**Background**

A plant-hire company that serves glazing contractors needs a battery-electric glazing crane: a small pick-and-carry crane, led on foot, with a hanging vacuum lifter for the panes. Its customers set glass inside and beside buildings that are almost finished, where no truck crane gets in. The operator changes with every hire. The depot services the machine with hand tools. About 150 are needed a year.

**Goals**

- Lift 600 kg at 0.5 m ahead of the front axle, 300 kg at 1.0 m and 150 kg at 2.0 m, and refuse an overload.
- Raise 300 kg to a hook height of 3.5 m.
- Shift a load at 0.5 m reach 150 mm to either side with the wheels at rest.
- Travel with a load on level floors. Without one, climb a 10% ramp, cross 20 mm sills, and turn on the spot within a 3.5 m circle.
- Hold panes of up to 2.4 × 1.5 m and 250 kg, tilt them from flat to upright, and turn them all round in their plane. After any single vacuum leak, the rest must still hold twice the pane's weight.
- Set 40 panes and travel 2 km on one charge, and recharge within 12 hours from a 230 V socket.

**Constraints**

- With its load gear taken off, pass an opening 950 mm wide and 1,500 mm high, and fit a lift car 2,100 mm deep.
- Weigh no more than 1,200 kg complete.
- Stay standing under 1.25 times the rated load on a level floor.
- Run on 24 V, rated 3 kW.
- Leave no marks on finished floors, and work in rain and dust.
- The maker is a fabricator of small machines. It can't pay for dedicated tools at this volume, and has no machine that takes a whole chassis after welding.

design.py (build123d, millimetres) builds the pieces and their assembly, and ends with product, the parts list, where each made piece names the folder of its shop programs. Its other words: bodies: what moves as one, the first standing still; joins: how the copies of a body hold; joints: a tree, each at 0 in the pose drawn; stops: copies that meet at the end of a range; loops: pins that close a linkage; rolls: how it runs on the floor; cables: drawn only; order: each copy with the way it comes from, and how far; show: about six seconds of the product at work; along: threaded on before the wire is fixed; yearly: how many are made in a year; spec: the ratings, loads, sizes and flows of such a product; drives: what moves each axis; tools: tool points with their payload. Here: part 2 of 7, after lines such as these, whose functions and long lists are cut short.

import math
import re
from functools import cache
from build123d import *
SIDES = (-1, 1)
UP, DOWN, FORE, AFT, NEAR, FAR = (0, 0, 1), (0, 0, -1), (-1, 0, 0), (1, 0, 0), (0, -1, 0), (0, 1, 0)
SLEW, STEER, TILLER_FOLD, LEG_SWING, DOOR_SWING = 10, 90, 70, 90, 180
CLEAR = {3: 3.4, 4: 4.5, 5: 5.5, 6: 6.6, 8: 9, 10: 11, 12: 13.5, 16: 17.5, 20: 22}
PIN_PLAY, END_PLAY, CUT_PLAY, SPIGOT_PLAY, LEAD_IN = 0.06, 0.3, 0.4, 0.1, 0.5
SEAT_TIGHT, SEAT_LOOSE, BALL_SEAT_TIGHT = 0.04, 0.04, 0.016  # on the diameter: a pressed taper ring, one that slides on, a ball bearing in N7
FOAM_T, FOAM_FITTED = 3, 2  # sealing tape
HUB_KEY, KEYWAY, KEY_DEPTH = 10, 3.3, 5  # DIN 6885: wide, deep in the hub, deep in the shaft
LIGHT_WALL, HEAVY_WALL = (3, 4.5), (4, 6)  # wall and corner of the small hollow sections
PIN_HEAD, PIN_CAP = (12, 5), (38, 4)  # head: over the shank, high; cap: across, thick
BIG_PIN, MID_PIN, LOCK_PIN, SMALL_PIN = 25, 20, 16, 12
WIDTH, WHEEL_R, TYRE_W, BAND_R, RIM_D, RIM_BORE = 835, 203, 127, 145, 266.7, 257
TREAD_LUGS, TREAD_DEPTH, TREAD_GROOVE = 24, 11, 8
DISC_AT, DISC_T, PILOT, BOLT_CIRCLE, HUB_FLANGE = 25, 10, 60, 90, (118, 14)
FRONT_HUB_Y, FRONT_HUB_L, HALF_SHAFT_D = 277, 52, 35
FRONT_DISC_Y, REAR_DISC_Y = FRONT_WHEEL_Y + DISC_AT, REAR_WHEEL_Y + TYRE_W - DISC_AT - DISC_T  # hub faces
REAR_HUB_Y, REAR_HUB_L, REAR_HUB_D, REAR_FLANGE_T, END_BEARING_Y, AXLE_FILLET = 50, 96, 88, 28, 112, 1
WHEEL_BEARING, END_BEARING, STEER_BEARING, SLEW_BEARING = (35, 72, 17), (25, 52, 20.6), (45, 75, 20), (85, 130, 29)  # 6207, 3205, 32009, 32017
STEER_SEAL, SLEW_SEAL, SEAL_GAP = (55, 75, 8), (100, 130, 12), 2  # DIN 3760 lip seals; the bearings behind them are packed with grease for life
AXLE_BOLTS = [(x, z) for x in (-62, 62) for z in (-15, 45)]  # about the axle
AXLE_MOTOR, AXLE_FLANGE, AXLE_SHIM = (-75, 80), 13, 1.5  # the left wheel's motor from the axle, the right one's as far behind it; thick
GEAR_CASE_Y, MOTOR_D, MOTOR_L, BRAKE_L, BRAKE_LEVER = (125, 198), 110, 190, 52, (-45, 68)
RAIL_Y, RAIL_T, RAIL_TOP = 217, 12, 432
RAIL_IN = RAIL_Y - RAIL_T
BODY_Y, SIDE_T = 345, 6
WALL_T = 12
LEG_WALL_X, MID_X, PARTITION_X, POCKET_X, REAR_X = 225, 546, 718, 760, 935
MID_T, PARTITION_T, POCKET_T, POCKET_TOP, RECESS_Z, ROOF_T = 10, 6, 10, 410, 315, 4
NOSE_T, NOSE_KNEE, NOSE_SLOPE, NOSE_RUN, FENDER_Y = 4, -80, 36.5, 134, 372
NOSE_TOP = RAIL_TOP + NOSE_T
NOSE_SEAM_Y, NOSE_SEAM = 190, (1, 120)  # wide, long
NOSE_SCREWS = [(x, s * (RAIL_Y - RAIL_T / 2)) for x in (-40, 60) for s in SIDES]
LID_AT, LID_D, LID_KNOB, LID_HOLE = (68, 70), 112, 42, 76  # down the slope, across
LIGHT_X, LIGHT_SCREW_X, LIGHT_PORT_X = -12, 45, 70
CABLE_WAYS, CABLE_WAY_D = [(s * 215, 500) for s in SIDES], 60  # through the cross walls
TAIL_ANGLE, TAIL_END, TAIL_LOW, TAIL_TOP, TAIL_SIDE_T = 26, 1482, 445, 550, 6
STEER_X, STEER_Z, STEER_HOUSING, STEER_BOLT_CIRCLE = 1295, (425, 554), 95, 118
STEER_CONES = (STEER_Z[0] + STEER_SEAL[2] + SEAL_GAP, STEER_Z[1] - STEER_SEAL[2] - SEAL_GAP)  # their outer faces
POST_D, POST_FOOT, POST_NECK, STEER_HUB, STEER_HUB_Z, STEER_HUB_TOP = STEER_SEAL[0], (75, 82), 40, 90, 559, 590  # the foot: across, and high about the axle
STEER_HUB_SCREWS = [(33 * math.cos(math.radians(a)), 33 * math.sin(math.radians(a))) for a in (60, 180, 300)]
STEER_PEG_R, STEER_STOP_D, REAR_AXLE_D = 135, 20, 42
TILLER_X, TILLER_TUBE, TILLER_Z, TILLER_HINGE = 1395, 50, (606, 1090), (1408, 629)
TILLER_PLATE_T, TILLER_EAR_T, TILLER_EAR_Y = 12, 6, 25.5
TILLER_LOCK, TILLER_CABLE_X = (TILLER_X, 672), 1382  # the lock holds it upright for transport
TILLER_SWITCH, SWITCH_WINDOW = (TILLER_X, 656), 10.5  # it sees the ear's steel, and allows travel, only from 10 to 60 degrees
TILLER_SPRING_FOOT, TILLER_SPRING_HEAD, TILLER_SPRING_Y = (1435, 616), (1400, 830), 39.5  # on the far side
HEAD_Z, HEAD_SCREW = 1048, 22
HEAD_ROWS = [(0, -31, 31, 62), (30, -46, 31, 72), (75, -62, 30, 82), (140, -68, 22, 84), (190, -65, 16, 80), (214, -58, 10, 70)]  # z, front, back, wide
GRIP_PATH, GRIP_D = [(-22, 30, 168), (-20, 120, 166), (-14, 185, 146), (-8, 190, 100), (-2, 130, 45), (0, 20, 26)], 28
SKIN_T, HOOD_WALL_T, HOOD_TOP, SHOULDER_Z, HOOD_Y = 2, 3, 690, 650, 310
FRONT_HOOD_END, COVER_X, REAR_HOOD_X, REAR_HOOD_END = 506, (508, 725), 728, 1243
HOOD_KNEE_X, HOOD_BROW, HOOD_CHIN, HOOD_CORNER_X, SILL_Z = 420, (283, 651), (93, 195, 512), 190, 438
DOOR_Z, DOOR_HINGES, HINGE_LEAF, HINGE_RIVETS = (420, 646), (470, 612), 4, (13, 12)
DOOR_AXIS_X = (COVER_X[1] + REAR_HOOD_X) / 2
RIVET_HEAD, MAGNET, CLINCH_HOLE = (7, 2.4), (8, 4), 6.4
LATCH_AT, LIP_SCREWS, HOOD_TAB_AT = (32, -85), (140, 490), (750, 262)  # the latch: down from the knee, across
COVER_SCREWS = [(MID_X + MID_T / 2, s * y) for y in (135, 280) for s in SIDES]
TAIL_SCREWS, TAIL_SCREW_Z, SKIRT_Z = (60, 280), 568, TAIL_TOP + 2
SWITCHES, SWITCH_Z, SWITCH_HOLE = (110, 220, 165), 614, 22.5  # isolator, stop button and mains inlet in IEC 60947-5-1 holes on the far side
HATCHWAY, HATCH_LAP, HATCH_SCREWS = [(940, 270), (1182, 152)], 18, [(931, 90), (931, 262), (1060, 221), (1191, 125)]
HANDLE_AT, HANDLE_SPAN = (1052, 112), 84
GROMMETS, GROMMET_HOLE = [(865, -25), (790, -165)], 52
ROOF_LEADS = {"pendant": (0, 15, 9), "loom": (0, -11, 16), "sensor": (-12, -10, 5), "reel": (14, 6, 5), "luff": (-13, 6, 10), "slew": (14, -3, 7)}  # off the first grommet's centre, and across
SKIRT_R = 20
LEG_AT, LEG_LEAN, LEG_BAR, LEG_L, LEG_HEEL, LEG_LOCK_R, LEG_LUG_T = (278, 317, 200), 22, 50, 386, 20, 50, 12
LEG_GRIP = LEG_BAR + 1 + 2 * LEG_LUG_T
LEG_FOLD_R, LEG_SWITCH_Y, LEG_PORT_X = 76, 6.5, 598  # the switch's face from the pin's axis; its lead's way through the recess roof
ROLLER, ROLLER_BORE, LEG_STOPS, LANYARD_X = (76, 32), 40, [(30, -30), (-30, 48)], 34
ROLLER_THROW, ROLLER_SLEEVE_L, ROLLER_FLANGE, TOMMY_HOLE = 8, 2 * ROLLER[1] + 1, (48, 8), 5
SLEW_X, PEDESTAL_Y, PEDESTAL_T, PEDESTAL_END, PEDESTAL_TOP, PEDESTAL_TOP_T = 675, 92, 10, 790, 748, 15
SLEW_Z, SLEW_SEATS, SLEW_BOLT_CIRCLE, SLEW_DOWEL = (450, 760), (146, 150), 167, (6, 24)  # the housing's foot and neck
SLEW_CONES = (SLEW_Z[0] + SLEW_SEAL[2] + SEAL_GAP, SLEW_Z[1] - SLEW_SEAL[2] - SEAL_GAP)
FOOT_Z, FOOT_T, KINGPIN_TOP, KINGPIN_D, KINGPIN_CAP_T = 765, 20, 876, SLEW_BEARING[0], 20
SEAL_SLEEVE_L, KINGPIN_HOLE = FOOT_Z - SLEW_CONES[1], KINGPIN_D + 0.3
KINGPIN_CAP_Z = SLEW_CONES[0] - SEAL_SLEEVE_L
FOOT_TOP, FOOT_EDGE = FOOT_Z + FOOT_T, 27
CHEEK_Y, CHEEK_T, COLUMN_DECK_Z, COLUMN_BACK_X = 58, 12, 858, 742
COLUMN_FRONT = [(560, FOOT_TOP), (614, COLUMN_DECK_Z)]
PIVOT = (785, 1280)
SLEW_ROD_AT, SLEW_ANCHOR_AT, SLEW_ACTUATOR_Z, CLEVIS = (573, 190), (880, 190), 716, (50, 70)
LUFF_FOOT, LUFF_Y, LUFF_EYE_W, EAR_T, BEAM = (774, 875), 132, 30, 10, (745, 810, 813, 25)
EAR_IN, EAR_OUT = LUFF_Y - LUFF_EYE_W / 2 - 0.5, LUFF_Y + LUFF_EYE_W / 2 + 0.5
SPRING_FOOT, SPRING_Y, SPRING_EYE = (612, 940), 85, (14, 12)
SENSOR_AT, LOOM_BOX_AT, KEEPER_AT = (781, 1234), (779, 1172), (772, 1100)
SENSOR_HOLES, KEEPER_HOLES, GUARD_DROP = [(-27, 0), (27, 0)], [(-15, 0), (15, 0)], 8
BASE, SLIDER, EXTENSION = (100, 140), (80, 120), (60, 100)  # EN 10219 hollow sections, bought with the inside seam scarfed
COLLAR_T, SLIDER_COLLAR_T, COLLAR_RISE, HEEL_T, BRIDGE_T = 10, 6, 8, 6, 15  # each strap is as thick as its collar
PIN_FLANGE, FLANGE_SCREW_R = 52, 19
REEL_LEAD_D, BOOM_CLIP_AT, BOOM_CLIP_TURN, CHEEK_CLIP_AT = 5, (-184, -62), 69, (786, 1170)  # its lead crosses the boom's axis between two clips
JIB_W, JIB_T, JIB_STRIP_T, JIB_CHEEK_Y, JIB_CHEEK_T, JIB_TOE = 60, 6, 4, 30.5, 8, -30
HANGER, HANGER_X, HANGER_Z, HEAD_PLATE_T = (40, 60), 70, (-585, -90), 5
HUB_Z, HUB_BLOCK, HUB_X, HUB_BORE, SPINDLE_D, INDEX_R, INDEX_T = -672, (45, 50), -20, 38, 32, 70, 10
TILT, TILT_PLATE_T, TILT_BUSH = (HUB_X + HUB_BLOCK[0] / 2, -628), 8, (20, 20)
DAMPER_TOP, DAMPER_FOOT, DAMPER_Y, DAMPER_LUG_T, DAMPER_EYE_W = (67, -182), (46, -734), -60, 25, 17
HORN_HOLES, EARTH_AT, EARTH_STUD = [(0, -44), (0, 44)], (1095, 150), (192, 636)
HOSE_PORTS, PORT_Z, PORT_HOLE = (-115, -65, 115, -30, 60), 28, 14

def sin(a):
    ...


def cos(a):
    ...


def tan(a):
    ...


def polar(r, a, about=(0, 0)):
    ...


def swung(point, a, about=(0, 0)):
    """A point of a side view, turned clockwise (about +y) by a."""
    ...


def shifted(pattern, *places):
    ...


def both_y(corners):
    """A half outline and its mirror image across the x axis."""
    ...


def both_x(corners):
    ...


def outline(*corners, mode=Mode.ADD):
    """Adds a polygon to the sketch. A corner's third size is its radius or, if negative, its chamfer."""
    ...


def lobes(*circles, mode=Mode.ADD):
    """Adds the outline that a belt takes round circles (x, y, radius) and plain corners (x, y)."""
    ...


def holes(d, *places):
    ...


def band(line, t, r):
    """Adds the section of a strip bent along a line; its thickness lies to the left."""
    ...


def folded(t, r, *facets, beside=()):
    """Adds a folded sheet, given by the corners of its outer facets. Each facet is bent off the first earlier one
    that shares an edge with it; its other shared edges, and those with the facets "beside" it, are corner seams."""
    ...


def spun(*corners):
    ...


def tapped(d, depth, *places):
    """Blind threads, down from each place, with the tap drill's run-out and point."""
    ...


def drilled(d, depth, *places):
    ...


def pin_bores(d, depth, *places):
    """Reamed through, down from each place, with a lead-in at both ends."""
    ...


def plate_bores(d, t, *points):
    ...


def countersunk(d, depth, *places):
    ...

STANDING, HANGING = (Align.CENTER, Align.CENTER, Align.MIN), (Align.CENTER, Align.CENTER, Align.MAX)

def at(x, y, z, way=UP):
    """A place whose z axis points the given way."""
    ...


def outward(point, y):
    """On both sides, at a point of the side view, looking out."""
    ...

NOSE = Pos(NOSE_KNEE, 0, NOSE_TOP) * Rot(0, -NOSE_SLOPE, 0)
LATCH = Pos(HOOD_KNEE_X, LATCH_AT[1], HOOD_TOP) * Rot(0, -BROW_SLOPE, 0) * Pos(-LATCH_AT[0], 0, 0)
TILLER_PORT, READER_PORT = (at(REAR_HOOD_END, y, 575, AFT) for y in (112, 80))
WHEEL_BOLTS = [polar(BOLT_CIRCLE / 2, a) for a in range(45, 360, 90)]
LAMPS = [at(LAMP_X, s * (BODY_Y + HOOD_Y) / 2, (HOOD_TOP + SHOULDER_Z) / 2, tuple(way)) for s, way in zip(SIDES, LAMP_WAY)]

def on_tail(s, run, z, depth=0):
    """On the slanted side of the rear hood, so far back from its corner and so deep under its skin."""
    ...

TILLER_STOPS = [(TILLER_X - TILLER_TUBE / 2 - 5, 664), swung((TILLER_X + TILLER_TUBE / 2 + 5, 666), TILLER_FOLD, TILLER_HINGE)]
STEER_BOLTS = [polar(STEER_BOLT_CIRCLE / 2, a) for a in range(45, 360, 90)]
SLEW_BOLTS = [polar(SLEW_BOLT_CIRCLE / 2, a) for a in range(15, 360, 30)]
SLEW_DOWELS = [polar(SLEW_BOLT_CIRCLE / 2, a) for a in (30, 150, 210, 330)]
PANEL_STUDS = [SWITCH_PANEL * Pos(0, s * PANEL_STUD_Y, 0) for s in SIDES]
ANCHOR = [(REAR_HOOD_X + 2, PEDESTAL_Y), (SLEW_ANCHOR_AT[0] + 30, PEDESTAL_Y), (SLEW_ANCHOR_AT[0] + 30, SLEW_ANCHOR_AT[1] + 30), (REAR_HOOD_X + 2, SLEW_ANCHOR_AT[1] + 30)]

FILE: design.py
# ================================================================ Nose, hoods and doors
def mirrored(corners, s=-1):
    return [(x, s * y, z) for x, y, z in corners]


def whole(corners):
    return corners + mirrored(corners)[::-1]


def make_nose_plate():
    down = lambda run, y: (NOSE_KNEE - run * cos(NOSE_SLOPE), y, NOSE_TOP - run * sin(NOSE_SLOPE))
    deck = [(x, y, NOSE_TOP) for x, y in ((NOSE_KNEE, FENDER_Y), (130, FENDER_Y), (HOOD_CORNER_X - 4, BODY_Y), (HOOD_CORNER_X - 4, RAIL_IN - 10), (112, RAIL_IN - 40))]
    with BuildPart() as plate:
        folded(NOSE_T, 6, whole(deck), whole([down(0, FENDER_Y), down(88, FENDER_Y), down(118, FENDER_Y - 28), down(NOSE_RUN, FENDER_Y - 78)]))
        drilled(CLEAR[6], NOSE_T, *(at(x, y, NOSE_TOP) for x, y in NOSE_SCREWS))
        drilled(CLEAR[8], NOSE_T, at(LIGHT_SCREW_X, 0, NOSE_TOP), NOSE * Pos(-LID_AT[0], LID_AT[1] + LID_KNOB))
        drilled(PORT_HOLE, NOSE_T, at(LIGHT_PORT_X, 0, NOSE_TOP))
        drilled(LID_HOLE, NOSE_T, NOSE * Pos(-LID_AT[0], LID_AT[1] - 8))  # the lever that frees both brakes stands under it
        with BuildSketch(Plane(NOSE)):
            with Locations(*both_y([(NOSE_SEAM[1] / 2 - NOSE_RUN, NOSE_SEAM_Y)])):
                Rectangle(NOSE_SEAM[1], NOSE_SEAM[0])  # the seams between the fenders and the middle
        extrude(amount=-NOSE_T, mode=Mode.SUBTRACT)
    return plate.part


def make_nose_lid():
    with BuildPart() as lid:
        with BuildSketch():
            Circle(LID_D / 2)
            holes(CLEAR[8], (0, LID_KNOB))
        extrude(amount=SIDE_T)
    return lid.part


def front_hood_facets():
    """The outer facets of the front hood: four across the top, five down the far side."""
    brow, chin = Vector(HOOD_BROW[0], HOOD_Y, HOOD_BROW[1]), Vector(*HOOD_CHIN)
    knee, low_knee = Vector(HOOD_KNEE_X, HOOD_Y, HOOD_TOP), Vector(HOOD_KNEE_X, BODY_Y, SHOULDER_Z)
    low_brow = low_knee + (brow - knee) * 1.19
    normal = (low_brow - brow).cross(chin - brow)
    corner = Vector(HOOD_CORNER_X, BODY_Y, low_brow.Z - normal.X * (HOOD_CORNER_X - low_brow.X) / normal.Z)
    lip = Vector(chin.X, 260, chin.Z - normal.Y * (260 - chin.Y) / normal.Z)
    arch = lip + (corner - lip) * 0.55
    a, e, sill = (FRONT_HOOD_END, HOOD_Y, HOOD_TOP), (FRONT_HOOD_END, BODY_Y, SHOULDER_Z), (HOOD_CORNER_X, BODY_Y, SILL_Z)
    b, c, d, f, g, h, i = map(tuple, (knee, brow, chin, low_knee, low_brow, corner, lip))
    top = [whole([b, c]), whole([a, b]), whole([c, d]), whole([d, i])]
    side = [[e, f, g, h, sill, (FRONT_HOOD_END, BODY_Y, SILL_Z)], [a, b, f, e], [b, c, g, f], [c, d, i, h, g], [h, i, (arch.X, arch.Y, lip.Z - 10), sill]]
    return top, side


def make_front_hood_top():
    top, side = front_hood_facets()
    with BuildPart() as panel:
        folded(SKIN_T, SKIN_T, *top, beside=side + [mirrored(facet) for facet in side])
        drilled(CLEAR[8], SKIN_T, LATCH)
        drilled(CLEAR[5], SKIN_T, *(at(HOOD_CHIN[0], s * LIP_SCREWS[0], LIP_SCREWS[1], FORE) for s in SIDES))
    return panel.part


def front_hood_side(s):
    top, side = front_hood_facets()
    with BuildPart() as panel:
        folded(SKIN_T, SKIN_T, *(mirrored(facet, s) for facet in side), beside=top)
    return panel.part


def make_front_hood_left():
    return front_hood_side(-1)


def make_front_hood_right():
    return front_hood_side(1)


def make_hood_wall():
    x, top = HOOD_CHIN[0] + SKIN_T, 468
    middle = [(x, 257, NOSE_TOP), (x, 257, top), (x, 200, top + 30), (x, LIP_SCREWS[0] + 20, LIP_SCREWS[1] + 14)]
    wing = [(x, 257, NOSE_TOP), (x, 257, top), (HOOD_CORNER_X - 12, 329, top), (HOOD_CORNER_X - 12, 329, NOSE_TOP)]
    with BuildPart() as wall:
        folded(HOOD_WALL_T, HOOD_WALL_T, whole(middle), wing, mirrored(wing))
        drilled(CLINCH_HOLE, HOOD_WALL_T, *(at(x, s * LIP_SCREWS[0], LIP_SCREWS[1], FORE) for s in SIDES))
    return wall.part


def make_centre_cover():
    front, back = COVER_X
    shoulder = [(front, HOOD_Y, HOOD_TOP), (back, HOOD_Y, HOOD_TOP), (back, BODY_Y, SHOULDER_Z), (front, BODY_Y, SHOULDER_Z)]
    with BuildPart() as cover:
        folded(SKIN_T, SKIN_T, whole(shoulder[:2]), shoulder, mirrored(shoulder))
        with BuildSketch(Plane.XY.offset(HOOD_TOP)):
            outline(*both_y([(MID_X - 2, PEDESTAL_Y + 2, 2), (back, PEDESTAL_Y + 2)]))
        extrude(amount=-SKIN_T, mode=Mode.SUBTRACT)
        drilled(CLEAR[5], SKIN_T, *(at(x, y, HOOD_TOP) for x, y in COVER_SCREWS))
        drilled(12.5, SKIN_T, *LAMPS)
    return cover.part


def hinge_rivets(side):
    """On the door (-1) or on the hood (1)."""
    return [(DOOR_AXIS_X + side * HINGE_RIVETS[0], z + k * HINGE_RIVETS[1]) for z in DOOR_HINGES for k in SIDES]


def make_rear_hood():
    """Its corner seams, and its gaps round pedestal and anchor, are closed with body sealant, which is left out"""
    inset, skirt, low = BODY_Y - HOOD_Y, SKIRT_Z, DOOR_Z[0] - 2
    knee, end = REAR_X - inset * tan(TAIL_ANGLE / 2), REAR_HOOD_END - inset
    a, b, c = (REAR_HOOD_X, HOOD_Y, HOOD_TOP), (knee, HOOD_Y, HOOD_TOP), (end, HOOD_Y - (end - knee) * tan(TAIL_ANGLE), HOOD_TOP)
    d, e, f = (REAR_HOOD_X, BODY_Y, SHOULDER_Z), (REAR_X, BODY_Y, SHOULDER_Z), (REAR_HOOD_END, BODY_Y - (REAR_HOOD_END - REAR_X) * tan(TAIL_ANGLE), SHOULDER_Z)
    g, h = (*e[:2], skirt), (*f[:2], skirt)
    side = [[a, b, e, d], [b, c, f, e], [d, e, g, (REAR_X - 22, BODY_Y, skirt), (REAR_X - 22, BODY_Y, low), (REAR_HOOD_X, BODY_Y, low)], [e, f, h, g]]
    with BuildPart() as hood:
        folded(SKIN_T, SKIN_T, whole([a, b, c]), whole([c, f]), *side[:2], *map(mirrored, side[:2]), whole([f, h]), *side[2:], *map(mirrored, side[2:]))
        with BuildSketch(Plane.XY.offset(HOOD_TOP)):
            outline((REAR_HOOD_X, -PEDESTAL_Y - 2), (PEDESTAL_END + 2, -PEDESTAL_Y - 2, 3), (PEDESTAL_END + 2, PEDESTAL_Y - 2, 3), *((x + 2, y + k, 10) for (x, y), k in zip(ANCHOR[1:3], (-2, 2))), (REAR_HOOD_X, ANCHOR[3][1] + 2))
            outline(*both_y([(*corner, 8) for corner in HATCHWAY]))
        extrude(amount=-SKIN_T, mode=Mode.SUBTRACT)
        fillet(hood.edges().filter_by(Axis.Y).filter_by_position(Axis.Z, low, low).filter_by_position(Axis.X, REAR_X - 22, REAR_X - 22), SKIRT_R)
        drilled(GROMMET_HOLE, SKIN_T, *(at(x, y, HOOD_TOP) for x, y in GROMMETS))
        drilled(CLINCH_HOLE, SKIN_T, *(at(x, y, HOOD_TOP) for x, y in both_y(HATCH_SCREWS)))
        drilled(CLEAR[6], SKIN_T, *(at(x, y, HOOD_TOP) for x, y in both_y([HOOD_TAB_AT])), *(on_tail(s, run, TAIL_SCREW_Z) for s in SIDES for run in TAIL_SCREWS))
        drilled(4.1, SKIN_T, *(place for rivet in hinge_rivets(1) for place in outward(rivet, BODY_Y)))
        drilled(SWITCH_HOLE, SKIN_T, *(on_tail(1, run, SWITCH_Z) for run in SWITCHES))
        drilled(PORT_HOLE, SKIN_T, TILLER_PORT, READER_PORT)
        drilled(12.5, SKIN_T, *PANEL_STUDS)
        drilled(4, SKIN_T, on_tail(1, *EARTH_STUD))
    return hood.part


def hatch_rim():
    """Adds the outline that laps over the hatchway, with its screw holes."""
    (front, wide), (back, narrow) = HATCHWAY
    more, taper = HATCH_LAP / cos(TAIL_ANGLE), HATCH_LAP * tan(TAIL_ANGLE)
    outline(*both_y([(front - HATCH_LAP, wide + more + taper, 15), (back + HATCH_LAP, narrow + more - taper, 15)]))
    holes(CLEAR[5], *both_y(HATCH_SCREWS))


def make_hatch():  # drivers, control box and charger lift straight out under it
    with BuildPart() as hatch:
        with BuildSketch() as plan:
            hatch_rim()
            holes(CLEAR[6], *shifted([(-HANDLE_SPAN / 2, 0), (HANDLE_SPAN / 2, 0)], *both_y([HANDLE_AT])))
        extrude(plan.sketch, amount=SKIN_T)
    return hatch.part


def make_hatch_seal():  # stuck under the hatch, and drawn 1 into the hood
    with BuildPart() as seal:
        with BuildSketch() as plan:
            hatch_rim()
            outline(*both_y([(*corner, 8) for corner in HATCHWAY]), mode=Mode.SUBTRACT)
        extrude(plan.sketch, amount=-FOAM_T)
    return seal.part


def make_door():
    with BuildPart() as door:
        with BuildSketch():
            outline(*((x, z, 3) for x, z in ((COVER_X[0] + 1, DOOR_Z[0]), (COVER_X[1], DOOR_Z[0]), (COVER_X[1], DOOR_Z[1]), (COVER_X[0] + 1, DOOR_Z[1]))))
            holes(4.1, *hinge_rivets(-1))
        extrude(amount=SKIN_T)
    return door.part


def hinge_leaf(side):
    """Half of a 44 x 40 surface hinge about z; it lies against y = 0, on the door (-1) or the hood (1)."""
    axis = HINGE_LEAF + RIVET_HEAD[1]
    with BuildPart() as leaf:
        with BuildSketch(Plane.XZ):
            outline((side * 5.5, -20), (side * 22, -20, 4), (side * 22, 20, 4), (side * 5.5, 20))
            holes(4.1, *((side * HINGE_RIVETS[0], k * HINGE_RIVETS[1]) for k in SIDES))
        extrude(amount=HINGE_LEAF)
        for low, high in ((-9.8, 9.8),) if side < 0 else ((-20, -10), (10, 20)):
            with BuildSketch(Plane.XY.offset(low)):
                lobes((0, -axis, 5), (side * 7, -HINGE_LEAF), (side * 7, -0.5))
            extrude(amount=high - low)
        with Locations((0, -axis, 0)):
            Cylinder(2.55 if side < 0 else 2.5, 30, mode=Mode.SUBTRACT if side < 0 else Mode.ADD)
    return leaf.part


def make_door_leaf():
    return hinge_leaf(-1)


def make_hood_leaf():
    return hinge_leaf(1)


def make_handle():
    half = HANDLE_SPAN / 2
    with BuildPart() as handle:
        with BuildSketch(Plane.XZ):
            outline(*both_x([(half + 7, 0), (half + 7, 34, 12)]))
            outline(*both_x([(half - 7, 0), (half - 7, 25, 5)]), mode=Mode.SUBTRACT)
        extrude(amount=8, both=True)
        drilled(6, 12, *(at(s * half, 0, 0, DOWN) for s in SIDES))
    return handle.part


def make_hood_latch():
    with BuildPart() as latch:
        with BuildSketch(Plane.XZ):
            outline((0, -16), (4, -16), (4, 0), (16, 0), (15, 26, 8), (0, 26))
        revolve(axis=Axis.Z)
        with BuildSketch(Plane.XY.offset(9)):
            SlotOverall(170, 18, rotation=90)
        extrude(amount=8)
    return latch.part


def make_lid_knob():
    with BuildPart() as knob:
        with BuildSketch(Plane.XZ):
            outline((0, -20), (4, -20), (4, 0), (9, 0), (7, 18), (14, 22), (14, 30, 3), (0, 30))
        revolve(axis=Axis.Z)
    return knob.part


def grommet(hole, panel, wall):
    r = hole / 2
    with BuildPart() as rubber:
        with BuildSketch(Plane.XZ):
            outline((r - wall, wall, wall / 2), (r + wall + 1, wall, wall / 2), (r + wall + 1, 0), (r, 0), (r, -panel), (r + wall / 2, -panel), (r, -panel - wall), (r - wall, -panel - wall))
        revolve(axis=Axis.Z)
    return rubber.part


def roof_seal(leads):
    """A split plug with a tight hole for each lead."""
    with BuildPart() as rubber:
        add(grommet(GROMMET_HOLE, SKIN_T, 4))
        with BuildSketch(Plane.XY.offset(-SKIN_T - 4)):
            Circle(GROMMET_HOLE / 2 - 1)
        extrude(amount=SKIN_T + 8)
        for x, y, d in leads:
            drilled(d, SKIN_T + 8, (x, y, 4))
    return rubber.part


def make_grommet():
    return roof_seal(ROOF_LEADS.values())


def make_luff_grommet():
    return roof_seal([(0, 0, ROOF_LEADS["luff"][2])])


def make_wall_grommet():
    return grommet(CABLE_WAY_D, MID_T, 4)


def make_partition_grommet():
    return grommet(CABLE_WAY_D, PARTITION_T, 4)


def make_port_grommet():  # the membrane that its leads pierce is left out
    return grommet(PORT_HOLE, SKIN_T, 2)


def make_nose_grommet():
    return grommet(PORT_HOLE, NOSE_T, 2)


# ================================================================ Stabilisers
def make_leg_lug():
    root = LEG_WALL_X + WALL_T - LEG_AT[0]
    with BuildPart() as lug:
        with BuildSketch():
            lobes((root, -52), (*LEG_STOPS[0], 16), (LEG_FOLD_R, 0, 18), (0, LEG_LOCK_R, 18), (*LEG_STOPS[1], LEG_STOPS[1][0] - root))
            holes(10, *LEG_STOPS)
            holes(SMALL_PIN + 0.5, (LEG_FOLD_R, 0), (0, LEG_LOCK_R))
        extrude(amount=LEG_LUG_T)
        plate_bores(MID_PIN, LEG_LUG_T, (0, 0))
    return lug.part


LEG_END = at(LEG_L, 0, 0, (cos(LEG_LEAN), 0, sin(LEG_LEAN)))  # the rollers' axle rises by the hinge's lean


def make_leg():
    half = LEG_BAR / 2
    with BuildPart() as leg:
        with BuildSketch(Plane.XZ):
            outline((-LEG_HEEL, -half), (LEG_L + half * tan(LEG_LEAN), -half), (LEG_L - half * tan(LEG_LEAN), half), (-LEG_HEEL, half))
        extrude(amount=half, both=True)
        pin_bores(MID_PIN, LEG_BAR, (0, 0, half))
        drilled(SMALL_PIN + 0.5, LEG_BAR, (LEG_FOLD_R, 0, half))
        with BuildSketch(Plane.XY.offset(-half)):
            with Locations((LEG_LOCK_R, 0)):
                SlotOverall(20, SMALL_PIN + 0.5)  # its flat flank lies level with the switch, which would see the wall of a round hole
        extrude(amount=LEG_BAR, mode=Mode.SUBTRACT)
        drilled(8, LEG_BAR, at(LEG_LOCK_R, half, 0, FAR))  # the switch goes in from the inner side, left or right
        tapped(16, 28, LEG_END)
        tapped(8, 12, *outward((LANYARD_X, 0), half))
    return leg.part


def make_roller():
    with BuildPart() as roller:
        with BuildSketch(Plane.XZ):
            outline((ROLLER_BORE / 2, 0, -0.5), (ROLLER[0] / 2, 0, 5), (ROLLER[0] / 2, ROLLER[1], 5), (ROLLER_BORE / 2, ROLLER[1], -0.5))
        revolve(axis=Axis.Z)
    return roller.part


def sleeve(bore, d, length, edge=0.5):
    with BuildPart() as tube:
        with BuildSketch(Plane.XZ):
            outline((bore / 2, 0, -edge), (d / 2, 0, -edge), (d / 2, length, -edge), (bore / 2, length, -edge))
        revolve(axis=Axis.Z)
    return tube.part


def make_roller_sleeve():
    """A tommy bar turns it about its bolt, which then clamps it with 120 N m against 40 from a loaded roller."""
    r, rim, top = (ROLLER_BORE - 0.3) / 2, ROLLER_FLANGE[0] / 2, ROLLER_SLEEVE_L + ROLLER_FLANGE[1]
    with BuildPart() as eccentric:
        with BuildSketch(Plane.XZ):
            outline((0, 0), (r, 0, -0.5), (r, ROLLER_SLEEVE_L), (rim, ROLLER_SLEEVE_L), (rim, top, -0.5), (0, top))
        revolve(axis=Axis.Z)
        drilled(16.5, top, (0, -ROLLER_THROW, top))
        drilled(TOMMY_HOLE, 14, at(0, rim, top - ROLLER_FLANGE[1] / 2, FAR))
    return eccentric.part


# ================================================================ Wheels and traction
def make_tyre():
    groove, step = TREAD_GROOVE / 2, math.pi * WHEEL_R / TREAD_LUGS
    with BuildPart() as tyre:
        with BuildSketch(Plane.XZ):
            outline((BAND_R, 0), (BAND_R + 22, 0), (BAND_R + 25, 2), (WHEEL_R, 7, 12), (WHEEL_R, TYRE_W - 7, 12), (BAND_R + 25, TYRE_W - 2), (BAND_R + 22, TYRE_W), (BAND_R, TYRE_W))
        revolve(axis=Axis.Z)
        with BuildSketch(Plane.YZ.offset(WHEEL_R - TREAD_DEPTH)) as cut:
            for s, y in ((-1, -step / 2), (1, step / 2)):
                mid = TYRE_W / 2
                outline((y - groove, mid + s * 70), (y - groove, mid + s * 36), (y - groove + s * 7, mid + s * 14), (y + groove + s * 7, mid + s * 14), (y + groove, mid + s * 36), (y + groove, mid + s * 70))
            outline((-step / 2 - 11, mid - 17), (step / 2 + 11, mid + 10), (step / 2 + 11, mid + 17), (-step / 2 - 11, mid - 10))
        tread = extrude(cut.sketch, amount=TREAD_DEPTH + 2, mode=Mode.PRIVATE)
        with PolarLocations(0, TREAD_LUGS):
            add(tread, mode=Mode.SUBTRACT)
    return tyre.part


def make_tyre_band():  # sold 0.3 under its 10.5 inch seat, and stretched onto it by the press
    return sleeve(RIM_D, 2 * BAND_R, TYRE_W, 0)


def make_rim():
    with BuildPart() as rim:
        with BuildSketch(Plane.XZ):
            outline((RIM_BORE / 2, 0), (RIM_D / 2 + 0.04, 0, -1), (RIM_D / 2 + 0.04, TYRE_W, -1), (RIM_BORE / 2, TYRE_W))
        revolve(axis=Axis.Z)
    return rim.part


def make_wheel_disc():
    with BuildPart() as disc:
        with BuildSketch():
            Circle((RIM_BORE - CUT_PLAY) / 2)
            holes(PILOT, (0, 0))
            holes(CLEAR[12], *WHEEL_BOLTS)
            holes(11, *(polar(100, a) for a in range(30, 360, 60)))
        extrude(amount=DISC_T)
    return disc.part


def make_front_hub():
    face, r = FRONT_DISC_Y - FRONT_HUB_Y, HALF_SHAFT_D / 2
    with BuildPart() as hub:
        with BuildSketch(Plane.XZ):
            outline((r, 0, -1), (32, 0, -1), (32, face - HUB_FLANGE[1]), (HUB_FLANGE[0] / 2, face - HUB_FLANGE[1], -1), (HUB_FLANGE[0] / 2, face, -1), (PILOT / 2 - 0.15, face), (PILOT / 2 - 0.15, FRONT_HUB_L, -1), (r, FRONT_HUB_L, -1))
        revolve(axis=Axis.Z)
        with BuildSketch():
            outline(*both_y([(0, HUB_KEY / 2), (r + KEYWAY, HUB_KEY / 2)]))
            with Locations(*WHEEL_BOLTS):
                Circle(6)
        extrude(amount=FRONT_HUB_L, mode=Mode.SUBTRACT)
    return hub.part


def make_rear_hub():
    face, r, step = REAR_DISC_Y - REAR_HUB_Y, REAR_HUB_D / 2, END_BEARING_Y - REAR_HUB_Y
    seat, end_seat = ((bearing[1] - BALL_SEAT_TIGHT) / 2 for bearing in (WHEEL_BEARING, END_BEARING))
    with BuildPart() as hub:
        with BuildSketch(Plane.XZ):
            outline((seat, 0, -0.5), (r, 0, -1), (r, face - REAR_FLANGE_T), (HUB_FLANGE[0] / 2, face - REAR_FLANGE_T, -1), (HUB_FLANGE[0] / 2, face, -1), (PILOT / 2 - 0.15, face), (PILOT / 2 - 0.15, REAR_HUB_L, -1),
                    (end_seat, REAR_HUB_L, -0.5), (end_seat, step), (END_BEARING[1] / 2 - 3, step), (END_BEARING[1] / 2 - 3, WHEEL_BEARING[2]), (seat, WHEEL_BEARING[2]))
        revolve(axis=Axis.Z)
        tapped(12, 18, *(at(x, y, face) for x, y in WHEEL_BOLTS))
    return hub.part


def make_hub_cap():  # its ribs stand 0.3 proud and bite in the bore
    r = END_BEARING[1] / 2 + 0.03
    with BuildPart() as cap:
        with BuildSketch(Plane.XZ):
            outline((0, 5), (r + 3, 5, 4), (r + 3, 0), (r, 0), (r, -7), (r - 2, -7), (r - 2, 2), (0, 2))
        revolve(axis=Axis.Z)
    return cap.part


def make_rear_axle():
    """One wheel landing off a 20 mm sill (19 kN) gives 200 MPa at the first shoulder, and 9 and 10 kN on bearings that bear 15 and 14."""
    end = END_BEARING_Y + END_BEARING[2] - END_PLAY
    seat, end_seat = (bearing[0] / 2 - 0.01 for bearing in (WHEEL_BEARING, END_BEARING))
    with BuildPart() as axle:
        with BuildSketch(Plane.XZ):
            outline(*both_y([(0, end), (end_seat, end, -1), (end_seat, END_BEARING_Y, AXLE_FILLET), (seat, END_BEARING_Y, -1), (seat, REAR_HUB_Y, AXLE_FILLET), (REAR_AXLE_D / 2 + 0.03, REAR_HUB_Y, -0.5)]))
        revolve(axis=Axis.Z)
        tapped(10, 22, at(0, 0, end), at(0, 0, -end, DOWN))
    return axle.part


def axle_flange():
    outline(*both_x([(80, -38, 12), (80, 62, 12)]))
    holes(CLEAR[12], *AXLE_BOLTS)


def make_axle_shim():  # a pack of 0 to 3, chosen to suit the welded frame
    with BuildPart() as shim:
        with BuildSketch() as plan:
            axle_flange()
            lobes((0, 0, 37), (0, -60, 37), mode=Mode.SUBTRACT)
        extrude(plan.sketch, amount=AXLE_SHIM)
    return shim.part


def make_transaxle():
    seat = RAIL_Y + AXLE_SHIM
    with BuildPart() as axle:
        Cylinder(35, 2 * seat, rotation=(90, 0, 0))
        for s, place in zip(SIDES, outward((0, 0), seat)):
            with BuildSketch(Plane.XZ.offset(-s * seat), mode=Mode.PRIVATE) as flange:
                axle_flange()
            extrude(flange.sketch, amount=-s * AXLE_FLANGE)
            with Locations(place):
                Cylinder(40, FRONT_HUB_Y - seat - 5, align=STANDING)
            with BuildSketch(Plane.XZ.offset(-s * GEAR_CASE_Y[0])):
                lobes((0, 0, 56), (-s * AXLE_MOTOR[0], AXLE_MOTOR[1], MOTOR_D / 2 + 5))
            extrude(amount=-s * (GEAR_CASE_Y[1] - GEAR_CASE_Y[0]))
        for place in outward((0, 0), 170):
            with Locations(place):
                add(spun((0, 0), (22.55, 0), (22.55, 70), (26, 70), (26, 86), (22.55, 86), (22.55, 110), (0, 110)), mode=Mode.SUBTRACT)
    return axle.part


def make_traction_motor():
    r = MOTOR_D / 2
    with BuildPart() as motor:
        with BuildSketch(Plane.XZ):
            outline((0, 0), (r + 4, 0), (r + 4, 16), (r, 16), (r, MOTOR_L - 18), (r + 3, MOTOR_L - 18), (r + 3, MOTOR_L, 4), (0, MOTOR_L))
        revolve(axis=Axis.Z)
        with Locations((0, -r, GEAR_CASE_Y[0])):
            Box(50, 24, 60)
    return motor.part


def make_traction_brake():  # with its release lever
    with BuildPart() as brake:
        with BuildSketch(Plane.XZ):
            outline((0, 0), (50, 0), (50, 14), (45, 14), (45, 20), (50, 20), (50, BRAKE_L, 4), (0, BRAKE_L))
        revolve(axis=Axis.Z)
        with BuildSketch(Plane.XY.offset(4)):
            lobes((0, 0, 8), (BRAKE_LEVER[0], -BRAKE_LEVER[1], 8))
        extrude(amount=8)
    return brake.part


def make_half_shaft():
    r, end = HALF_SHAFT_D / 2 - 0.01, FRONT_HUB_Y + FRONT_HUB_L - 1
    with BuildPart() as shaft:
        with BuildSketch(Plane.XZ):
            outline((0, 171), (22.5, 171), (22.5, 240.1), (25.5, 240.1), (25.5, 255.9), (22.5, 255.9), (22.5, FRONT_HUB_Y), (r, FRONT_HUB_Y), (r, end, -1), (0, end))
        revolve(axis=Axis.Z)
        with BuildSketch(Plane.YZ):
            with Locations((0, FRONT_HUB_Y + 25)):
                SlotOverall(40, 9.96, rotation=90)
        extrude(amount=r + 3)
        drilled(12, 28, at(0, 0, end))
    return shaft.part

# ================================================================ Steering and tiller
def cartridge(bearing, seal, length, *outside):
    """Adds the section of a housing with a lip seal and a taper roller bearing in each end."""
    seat, deep, bore = (bearing[1] - SEAT_TIGHT) / 2, seal[2] + SEAL_GAP + bearing[2], bearing[1] / 2 - 5
    outline((seat, 0, -0.5), *outside, (seat, length, -0.5), (seat, length - deep), (bore, length - deep), (bore, deep), (seat, deep))


def lip_seal(size):
    """It stands 0.2 over its bore, and its lip is drawn 0.4 into the shaft; its closed face is at z = 0."""
    r, rim, w = size[0] / 2, size[1] / 2 + 0.1, size[2]
    with BuildPart() as seal:
        add(spun((r + 1, 0), (rim, 0), (rim, -w), (rim - 3, -w), (rim - 3, -3), (r + 3, -3), (r + 3, 1 - w), (r + 1, 1 - w), (r - 0.4, 3 - w), (r + 1, -3)))
    return seal.part


def cone_spacer(bearing, seal, cones):
    """The end bolt clamps it between the cones; it is faced to the stack as measured, for 0.05 of preload."""
    return sleeve(bearing[0] + 0.5, seal[0], cones[1] - cones[0] - 2 * bearing[2])


def make_steering_seal():
    return lip_seal(STEER_SEAL)


def make_steering_spacer():
    return cone_spacer(STEER_BEARING, STEER_SEAL, STEER_CONES)


def make_steering_housing():
    face, length, r, flange = TAIL_LOW - STEER_Z[0], STEER_Z[1] - STEER_Z[0], STEER_HOUSING / 2, STEER_BOLT_CIRCLE / 2 + 11
    with BuildPart() as housing:
        with BuildSketch(Plane.XZ):
            cartridge(STEER_BEARING, STEER_SEAL, length, (r, 0, -1), (r, face - 12), (flange, face - 12, -0.5), (flange, face, -0.5), (r, face), (r, length, -1))
        revolve(axis=Axis.Z)
        drilled(CLEAR[10], 12, *(at(x, y, face) for x, y in STEER_BOLTS))
    return housing.part


STEER_KEY = (12, 8, 28, STEER_HUB_TOP - 19)  # DIN 6885: wide, high, long, middle


def make_steering_post():
    top, step, neck = STEER_HUB_TOP - 1, STEER_CONES[1] - 1, POST_NECK / 2 - 0.04
    seat, foot = (STEER_BEARING[0] - SEAT_LOOSE) / 2, POST_FOOT[0] / 2
    low, high = (WHEEL_R + s * POST_FOOT[1] / 2 for s in SIDES)
    with BuildPart() as post:
        with BuildSketch(Plane.XZ):
            outline((0, low), (foot, low, -2), (foot, high), (POST_D / 2, high + 20), (POST_D / 2, STEER_CONES[0], -1), (seat, STEER_CONES[0]), (seat, step, -1), (neck, step), (neck, top, -1), (0, top))
        revolve(axis=Axis.Z)
        drilled(REAR_AXLE_D, 2 * foot, at(0, foot, WHEEL_R, FAR))
        drilled(6, foot, at(foot, 0, WHEEL_R, AFT))
        with BuildSketch(Plane.YZ.offset(POST_NECK / 2 - KEY_DEPTH)):
            with Locations((0, STEER_KEY[3])):
                SlotOverall(STEER_KEY[2], STEER_KEY[0], rotation=90)
        extrude(amount=10, mode=Mode.SUBTRACT)
        tapped(12, 24, at(0, 0, top))
    return post.part


def make_steering_key():
    with BuildPart() as key:
        with BuildSketch():
            SlotOverall(STEER_KEY[2], STEER_KEY[0], rotation=90)
        extrude(amount=STEER_KEY[1])
    return key.part


def make_steering_hub():
    h, neck, r = STEER_HUB_TOP - STEER_CONES[1], STEER_HUB_Z - STEER_CONES[1], POST_NECK / 2
    with BuildPart() as hub:
        with BuildSketch(Plane.XZ):
            outline((r, 0, -0.5), (POST_D / 2, 0, -1), (POST_D / 2, neck), (STEER_HUB / 2, neck, -1), (STEER_HUB / 2, h, -1), (r, h, -0.5))
        revolve(axis=Axis.Z)
        with BuildSketch():
            outline(*both_y([(0, STEER_KEY[0] / 2), (r + KEYWAY, STEER_KEY[0] / 2)]))
        extrude(amount=h, mode=Mode.SUBTRACT)
        tapped(8, 15, *(at(x, y, h) for x, y in STEER_HUB_SCREWS))
    return hub.part


def make_tiller_plate():
    with BuildPart() as plate:
        with BuildSketch():
            lobes((0, 0, STEER_HUB / 2 + 2), (160, -32, 8), (160, 32, 8))
            holes(CLEAR[12], (0, 0))
            holes(CLEAR[8], *STEER_HUB_SCREWS)
            holes(STEER_STOP_D, (STEER_PEG_R, 0))
            holes(18, (TILLER_CABLE_X - STEER_X, 0))
        extrude(amount=TILLER_PLATE_T)
    return plate.part


def make_tiller_ear():
    foot, windows = STEER_HUB_TOP + TILLER_PLATE_T, [swung(TILLER_SWITCH, a, TILLER_HINGE) for a in (0, TILLER_FOLD)]
    with BuildPart() as ear:
        with BuildSketch():
            lobes((TILLER_STOPS[0][0] - 13, foot), (TILLER_STOPS[1][0] + 13, foot), (*TILLER_STOPS[1], 13), (*windows[1], 12), (*TILLER_LOCK, 16), (*TILLER_STOPS[0], 13))
            holes(SMALL_PIN + 0.5, TILLER_LOCK)
            holes(10, *TILLER_STOPS)
            holes(SWITCH_WINDOW, *windows)
        extrude(amount=TILLER_EAR_T)
        plate_bores(LOCK_PIN, TILLER_EAR_T, TILLER_HINGE)
    return ear.part


def hollow(w, h, wall, r):
    """Adds the section of a cold-formed rectangular tube."""
    RectangleRounded(w, h, r)
    RectangleRounded(w - 2 * wall, h - 2 * wall, r - wall, mode=Mode.SUBTRACT)


def make_tiller_tube():
    half = TILLER_TUBE / 2
    with BuildPart() as tube:
        with BuildSketch(Plane.XY.offset(TILLER_Z[0])):
            hollow(TILLER_TUBE, TILLER_TUBE, *HEAVY_WALL)
        extrude(amount=TILLER_Z[1] - TILLER_Z[0])
        for d, (x, z) in ((LOCK_PIN, TILLER_HINGE), (SMALL_PIN + 0.5, TILLER_LOCK)):
            drilled(d, TILLER_TUBE, at(x - TILLER_X, half, z, FAR))
        drilled(8, HEAVY_WALL[0], at(TILLER_SWITCH[0] - TILLER_X, half, TILLER_SWITCH[1], FAR))
        drilled(4, HEAVY_WALL[0], *(at(half, y, HEAD_Z + HEAD_SCREW, AFT) for y in (-11, 11)))
    return tube.part


def spring_stud(root):
    """Welded on at y = root, for an eye of the tiller's spring; it hangs from z = 0."""
    r, foot = (SPRING_EYE[0] - 0.1) / 2, root - TILLER_SPRING_Y - SLEEVE_L / 2
    with BuildPart() as stud:
        with BuildSketch(Plane.XZ):
            outline((0, 0), (r, 0, -0.5), (r, -SLEEVE_L), (9, -SLEEVE_L, -0.5), (9, foot, -0.5), (0, foot))
        revolve(axis=Axis.Z)
        tapped(6, 8, (0, 0, 0))
    return stud.part


def make_ear_stud():
    return spring_stud(TILLER_EAR_Y + TILLER_EAR_T)


def make_tube_stud():
    return spring_stud(TILLER_TUBE / 2)


def make_tiller_switch():
    with BuildPart() as switch:
        add(spun((0, 0), (4, 0), (4, -22), (3, -22), (3, -25), (0, -25)))
    return switch.part


def make_tiller_hook():
    with BuildPart() as hook:
        with BuildSketch():
            outline((0, 0), (36, -6, 3), (0, 30))
        extrude(amount=SIDE_T)
    return hook.part


def make_tiller_head():
    with BuildPart() as head:
        for z, front, back, wide in HEAD_ROWS:
            with BuildSketch(Plane.XY.offset(z)):
                with Locations(((front + back) / 2, 0)):
                    RectangleRounded(back - front, wide, 12)
        loft()
        for s in SIDES:
            path = Edge.make_spline([Vector(x, s * y, z) for x, y, z in GRIP_PATH])
            with BuildSketch(Plane(path @ 0, z_dir=path % 0)):
                Circle(GRIP_D / 2)
            sweep(path=path)
            for y, z, high, thick in ((22, 92, 120, 64), (70, 80, 66, 52), (122, 80, 26, 30)):
                with BuildSketch(Plane.XZ.offset(-s * y)):
                    with Locations((-16, z)):
                        RectangleRounded(thick, high, 10)
            loft()
        with BuildSketch():
            RectangleRounded(TILLER_TUBE + 0.4, TILLER_TUBE + 0.4, 4.5)
        extrude(amount=TILLER_Z[1] - HEAD_Z, mode=Mode.SUBTRACT)
        drilled(22, 20, at(0, 0, TILLER_Z[1] - HEAD_Z + 20))
        for y in (-11, 11):
            drilled(CLEAR[4], 10, at(34, y, HEAD_SCREW, AFT))
            drilled(9, 6, at(35, y, HEAD_SCREW, AFT))
        for place in outward((GRIP_PATH[0][0] - 8, GRIP_PATH[0][2]), 68):
            drilled(56, 30, place)
        with Locations((-66, 0, 138)):
            Box(10, 52, 38, mode=Mode.SUBTRACT)
    return head.part


def make_throttle():
    with BuildPart() as wheel:
        Cylinder(22, 30, align=STANDING)
        with BuildSketch(Plane.XY.offset(8)):
            lobes((0, 0, 12), (-34, 0, 4))
            lobes((0, 0, 12), (38, 0, 4))
        extrude(amount=21)
    return wheel.part


def make_horn_key():
    with BuildPart() as key:
        with BuildSketch(Plane.YZ):
            RectangleRounded(50, 36, 5)
        extrude(amount=-9)
    return key.part


def make_belly_switch():
    _, front, back, wide = HEAD_ROWS[-1]
    with BuildPart() as key:
        for z, less in ((0, 0), (9, 6), (15, 26)):
            with BuildSketch(Plane.XY.offset(z)):
                with Locations(((front + back) / 2 + 4, 0)):
                    RectangleRounded(back - front + 14 - less, wide + 4 - less, 12)
        loft()
    return key.part


def make_pendant():
    with BuildPart() as pendant:
        with BuildSketch():
            RectangleRounded(62, 134, 12)
        extrude(amount=38)
        fillet(pendant.edges().group_by(Axis.Z)[-1], 5)
        with BuildSketch(Plane.XY.offset(38)):
            with GridLocations(24, 22, 2, 5):
                RectangleRounded(18, 15, 4)
        extrude(amount=3)
        with Locations(at(0, 67, 19, FAR)):
            Cylinder(7, 14, align=STANDING)
    return pendant.part


# ================================================================ Slew and column
def make_slew_housing():
    length, face = SLEW_Z[1] - SLEW_Z[0], PEDESTAL_TOP - SLEW_Z[0]
    low, high = ((d - SPIGOT_PLAY) / 2 for d in SLEW_SEATS)
    with BuildPart() as housing:
        with BuildSketch(Plane.XZ):
            cartridge(SLEW_BEARING, SLEW_SEAL, length, (low, 0, -1), (low, face - 24), (high, face - 20), (high, face), (PEDESTAL_Y, face, -0.5), (PEDESTAL_Y, length, -0.5))
        revolve(axis=Axis.Z)
        countersunk(8, SLEW_Z[1] - PEDESTAL_TOP, *(at(x, y, length) for x, y in SLEW_BOLTS))
        drilled(SLEW_DOWEL[0], SLEW_Z[1] - PEDESTAL_TOP, *(at(x, y, length) for x, y in SLEW_DOWELS))
    return housing.part


def make_kingpin():  # of one diameter throughout, so that no notch lies where it bends most
    low, r = KINGPIN_CAP_Z + 1, (KINGPIN_D - SEAT_LOOSE) / 2
    with BuildPart() as pin:
        with BuildSketch(Plane.XZ):
            outline((0, low), (r, low, -2), (r, KINGPIN_TOP, -1), (0, KINGPIN_TOP))
        revolve(axis=Axis.Z)
        tapped(20, 40, at(0, 0, low, DOWN))
    return pin.part


def make_slew_seal():
    return lip_seal(SLEW_SEAL)


def make_slew_spacer():
    return cone_spacer(SLEW_BEARING, SLEW_SEAL, SLEW_CONES)


def make_seal_sleeve():  # the seal's lip runs on it
    return sleeve(KINGPIN_D + 0.06, SLEW_SEAL[0], SEAL_SLEEVE_L, 1)


def disc(d, hole, t):
    with BuildPart() as cap:
        with BuildSketch():
            Circle(d / 2)
            holes(hole, (0, 0))
        extrude(amount=t)
    return cap.part


def make_kingpin_cap():
    return disc(SLEW_SEAL[0], CLEAR[20], KINGPIN_CAP_T)


def make_hub_washer():
    return disc(54, CLEAR[12], SIDE_T)


def make_pin_cap():
    return disc(PIN_CAP[0], CLEAR[8], PIN_CAP[1])


def make_column_foot():
    x, y = SLEW_ROD_AT
    with BuildPart() as foot:
        with BuildSketch():
            outline((MID_X - 4, -88, 10), (815, -88, 10), (815, 88, 10), (x + 60, 88, 20), (x + 31, y + FOOT_EDGE, 6), (MID_X - 4, y + FOOT_EDGE, 6))
            holes(KINGPIN_HOLE, (SLEW_X, 0))
            holes(LOCK_PIN, SLEW_ROD_AT)
        extrude(amount=FOOT_T)
        drilled(6, FOOT_EDGE, at(x, y + FOOT_EDGE, FOOT_T / 2, FAR))  # the pin's set screw
    return foot.part


def make_slew_clevis():
    with BuildPart() as clevis:
        with BuildSketch(Plane.YZ):
            hollow(*CLEVIS, *HEAVY_WALL)
        extrude(amount=CLEVIS[0] / 2, both=True)
        drilled(LOCK_PIN + 0.5, CLEVIS[1], at(0, 0, CLEVIS[1] / 2))
    return clevis.part


def column_cheek(near):
    front, back, low, t = BEAM
    with BuildPart() as cheek:
        with BuildSketch():
            lobes((550, FOOT_TOP), (588, 868), (*SPRING_FOOT, 22), (690, 1080), (*PIVOT, 38), (800, 1060, 26), (back - 14, 960), (back - 14, low + t), (front, low + t), (front, low), (back - 14, low), (back - 8, FOOT_TOP))
            holes(10, SPRING_FOOT)
            if near:
                holes(5, *shifted(SENSOR_HOLES, SENSOR_AT, LOOM_BOX_AT), *shifted(KEEPER_HOLES, KEEPER_AT))
                holes(24, (KEEPER_AT[0], KEEPER_AT[1] - 22))
            else:
                holes(4, CHEEK_CLIP_AT)
        extrude(amount=CHEEK_T)
        plate_bores(BIG_PIN, CHEEK_T, PIVOT)
    return cheek.part


def make_left_cheek():
    return column_cheek(True)


def make_right_cheek():
    return column_cheek(False)


def make_column_deck():
    with BuildPart() as deck:
        with BuildSketch():
            outline(*both_y([(COLUMN_FRONT[1][0], CHEEK_Y), (COLUMN_BACK_X, CHEEK_Y)]))
            holes(KINGPIN_HOLE, (SLEW_X, 0))
        extrude(amount=WALL_T)
    return deck.part


def web(length):
    with BuildPart() as plate:
        with BuildSketch():
            outline(*both_y([(0, CHEEK_Y), (length, CHEEK_Y)]))
        extrude(amount=SIDE_T)
    return plate.part


def make_column_front():
    return web(math.dist(*COLUMN_FRONT))


def make_column_back():
    return web(COLUMN_DECK_Z - FOOT_TOP)


def make_luff_beam():
    with BuildPart() as beam:
        with BuildSketch():
            outline(*both_y([(BEAM[0], EAR_OUT + EAR_T + 6, 4), (BEAM[1], EAR_OUT + EAR_T + 6, 4)]))
        extrude(amount=BEAM[3])
    return beam.part


def make_beam_ear():
    foot = BEAM[2] + BEAM[3]
    with BuildPart() as ear:
        with BuildSketch():
            lobes((BEAM[0] + 2, foot), (BEAM[1] - 2, foot), (BEAM[1] - 12, LUFF_FOOT[1] + 4, 10), (*LUFF_FOOT, 27))
        extrude(amount=EAR_T)
        plate_bores(BIG_PIN, EAR_T, LUFF_FOOT)
    return ear.part


def make_sensor_guard():
    with BuildPart() as guard:
        with BuildSketch():
            band([(-40, 0), (-40, -42), (40, -42), (40, 0)], SKIN_T, SKIN_T)
        extrude(amount=22, both=True)
        drilled(11, SKIN_T, *(at(x, -42, GUARD_DROP, NEAR) for x, _ in SENSOR_HOLES))
    return guard.part


def make_keeper_plate():
    with BuildPart() as plate:
        with BuildSketch():
            outline(*both_x([(12, -47, 10), (31, -22, 12), (27, 40, 3)]))
            holes(24, (0, -22))
            holes(CLEAR[5], *KEEPER_HOLES)
        extrude(amount=SKIN_T)
    return plate.part


# ================================================================ Pins, bushes and sleeves
def pin(d, grip, tapped_head=False):
    """Headed, and tapped for its cap's screw; it hangs from z = 0."""
    r, head, end = (d - PIN_PLAY) / 2, (d + PIN_HEAD[0]) / 2, -grip - END_PLAY
    with BuildPart() as shaft:
        with BuildSketch(Plane.XZ):
            outline((0, PIN_HEAD[1]), (head, PIN_HEAD[1], -1), (head, 0), (r, 0), (r, end, -1), (0, end))
        revolve(axis=Axis.Z)
        tapped(8, 16, at(0, 0, end, DOWN), *[at(0, 0, PIN_HEAD[1])] * tapped_head)
    return shaft.part


TELE_LUG_Y, TELE_LUG_T, CLIP_SPACER = 15.5, 8, 16
HEAD_GRIP, DAMPER_OUT, LUFF_HEAD_GRIP = HANGER[1] + 2 * HEAD_PLATE_T, -DAMPER_Y + DAMPER_EYE_W / 2 + 0.5, EAR_OUT + EAR_T - BASE[0] / 2
GRIPS = {"pivot": 2 * (CHEEK_Y + CHEEK_T), "luff foot": EAR_OUT - EAR_IN + 2 * EAR_T, "tele foot": 2 * (TELE_LUG_Y + TELE_LUG_T),
         "tele head": SLIDER[0] + 2 * SLIDER_COLLAR_T, "jib": 2 * (JIB_CHEEK_Y + JIB_CHEEK_T), "hook": JIB_W, "leg": LEG_GRIP, "tiller": 2 * (TILLER_EAR_Y + TILLER_EAR_T), "tilt": HANGER[1] + 2 * TILT_PLATE_T,
         "damper head": DAMPER_OUT + HEAD_GRIP / 2, "damper foot": DAMPER_OUT - HUB_BLOCK[1] / 2}


def make_pivot_pin():
    return pin(BIG_PIN, GRIPS["pivot"])


def make_luff_foot_pin():
    return pin(BIG_PIN, GRIPS["luff foot"])


def make_luff_head_pin():
    """A screw through its flange holds it from outside: the telescope's rod lies across its inner end."""
    r, end = (BIG_PIN - PIN_PLAY) / 2, -LUFF_HEAD_GRIP - 2
    with BuildPart() as shaft:
        with BuildSketch(Plane.XZ):
            outline((0, PIN_HEAD[1]), (PIN_FLANGE / 2, PIN_HEAD[1], -1), (PIN_FLANGE / 2, 0), (r, 0), (r, end, -2), (0, end))
        revolve(axis=Axis.Z)
        drilled(CLEAR[6], PIN_HEAD[1], (FLANGE_SCREW_R, 0, PIN_HEAD[1]))
    return shaft.part


def make_telescope_foot_pin():
    return pin(MID_PIN, GRIPS["tele foot"])


def make_telescope_head_pin():
    return pin(MID_PIN, GRIPS["tele head"])


def make_jib_pin():
    return pin(MID_PIN, GRIPS["jib"], tapped_head=True)


def make_hook_pin():
    return pin(MID_PIN, GRIPS["hook"])


def make_leg_pin():
    return pin(MID_PIN, GRIPS["leg"])


def make_tiller_pin():
    return pin(LOCK_PIN, GRIPS["tiller"])


def make_tilt_pin():
    return pin(LOCK_PIN, GRIPS["tilt"])


def make_damper_head_pin():
    return pin(MID_PIN, GRIPS["damper head"])


def make_damper_foot_pin():
    return pin(MID_PIN, GRIPS["damper foot"])


CLIP_WIRE, CLIP_SIZE = 4, (74, 42)
CLIP_AT = GRIPS["jib"] + CLIP_SPACER + END_PLAY + CLIP_WIRE / 2


def plain_pin(d, length):
    """Adds a headed pin that hangs from z = 0."""
    r, head = (d - PIN_PLAY) / 2, d / 2 + 5
    with BuildSketch(Plane.XZ) as section:
        outline((0, PIN_HEAD[1]), (head, PIN_HEAD[1], -1), (head, 0), (r, 0), (r, -length, -d / 10), (0, -length))
    revolve(section.sketch, axis=Axis.Z)


def make_cheek_pin():
    with BuildPart() as shaft:
        plain_pin(MID_PIN, CLIP_AT + 8)
        drilled(CLIP_WIRE + 0.2, MID_PIN, at(MID_PIN / 2, 0, -CLIP_AT, AFT))
    return shaft.part


def make_slew_pin():
    with BuildPart() as shaft:
        plain_pin(LOCK_PIN, FOOT_T + CLEVIS[1] + 2)
    return shaft.part


def wire_loop(size, z):
    """Adds a rectangular wire ring, the middle of one long side on the z axis."""
    corners = Wire.make_polygon([(x * size[0] / 2, y * size[1], z) for x, y in ((-1, 0), (1, 0), (1, -1), (-1, -1))])
    path = corners.fillet_2d(7, corners.vertices())
    add(Solid.sweep(Face(Wire.make_circle(CLIP_WIRE / 2, Plane(path @ 0, z_dir=path % 0))), path))


def make_pin_clip():
    with BuildPart() as clip:
        wire_loop(CLIP_SIZE, 0)
    return clip.part


def lock_pin(d, length, handle):  # the sprung ball at its tip is left out
    """A detent pin with a wire handle; it hangs from z = 0."""
    with BuildPart() as shaft:
        with BuildSketch(Plane.XZ):
            outline((0, 14), (d / 2 + 4, 14, -1.5), (d / 2 + 4, 0), (d / 2 - 0.05, 0), (d / 2 - 0.05, -length, -2), (0, -length))
        revolve(axis=Axis.Z)
        if handle:
            wire_loop(handle, 9)
    return shaft.part


def make_lock_pin():
    return lock_pin(LOCK_PIN, 100, CLIP_SIZE)


def make_leg_lock():
    return lock_pin(SMALL_PIN, 80, (36, 34))


def make_tiller_lock():
    return lock_pin(SMALL_PIN, 70, None)
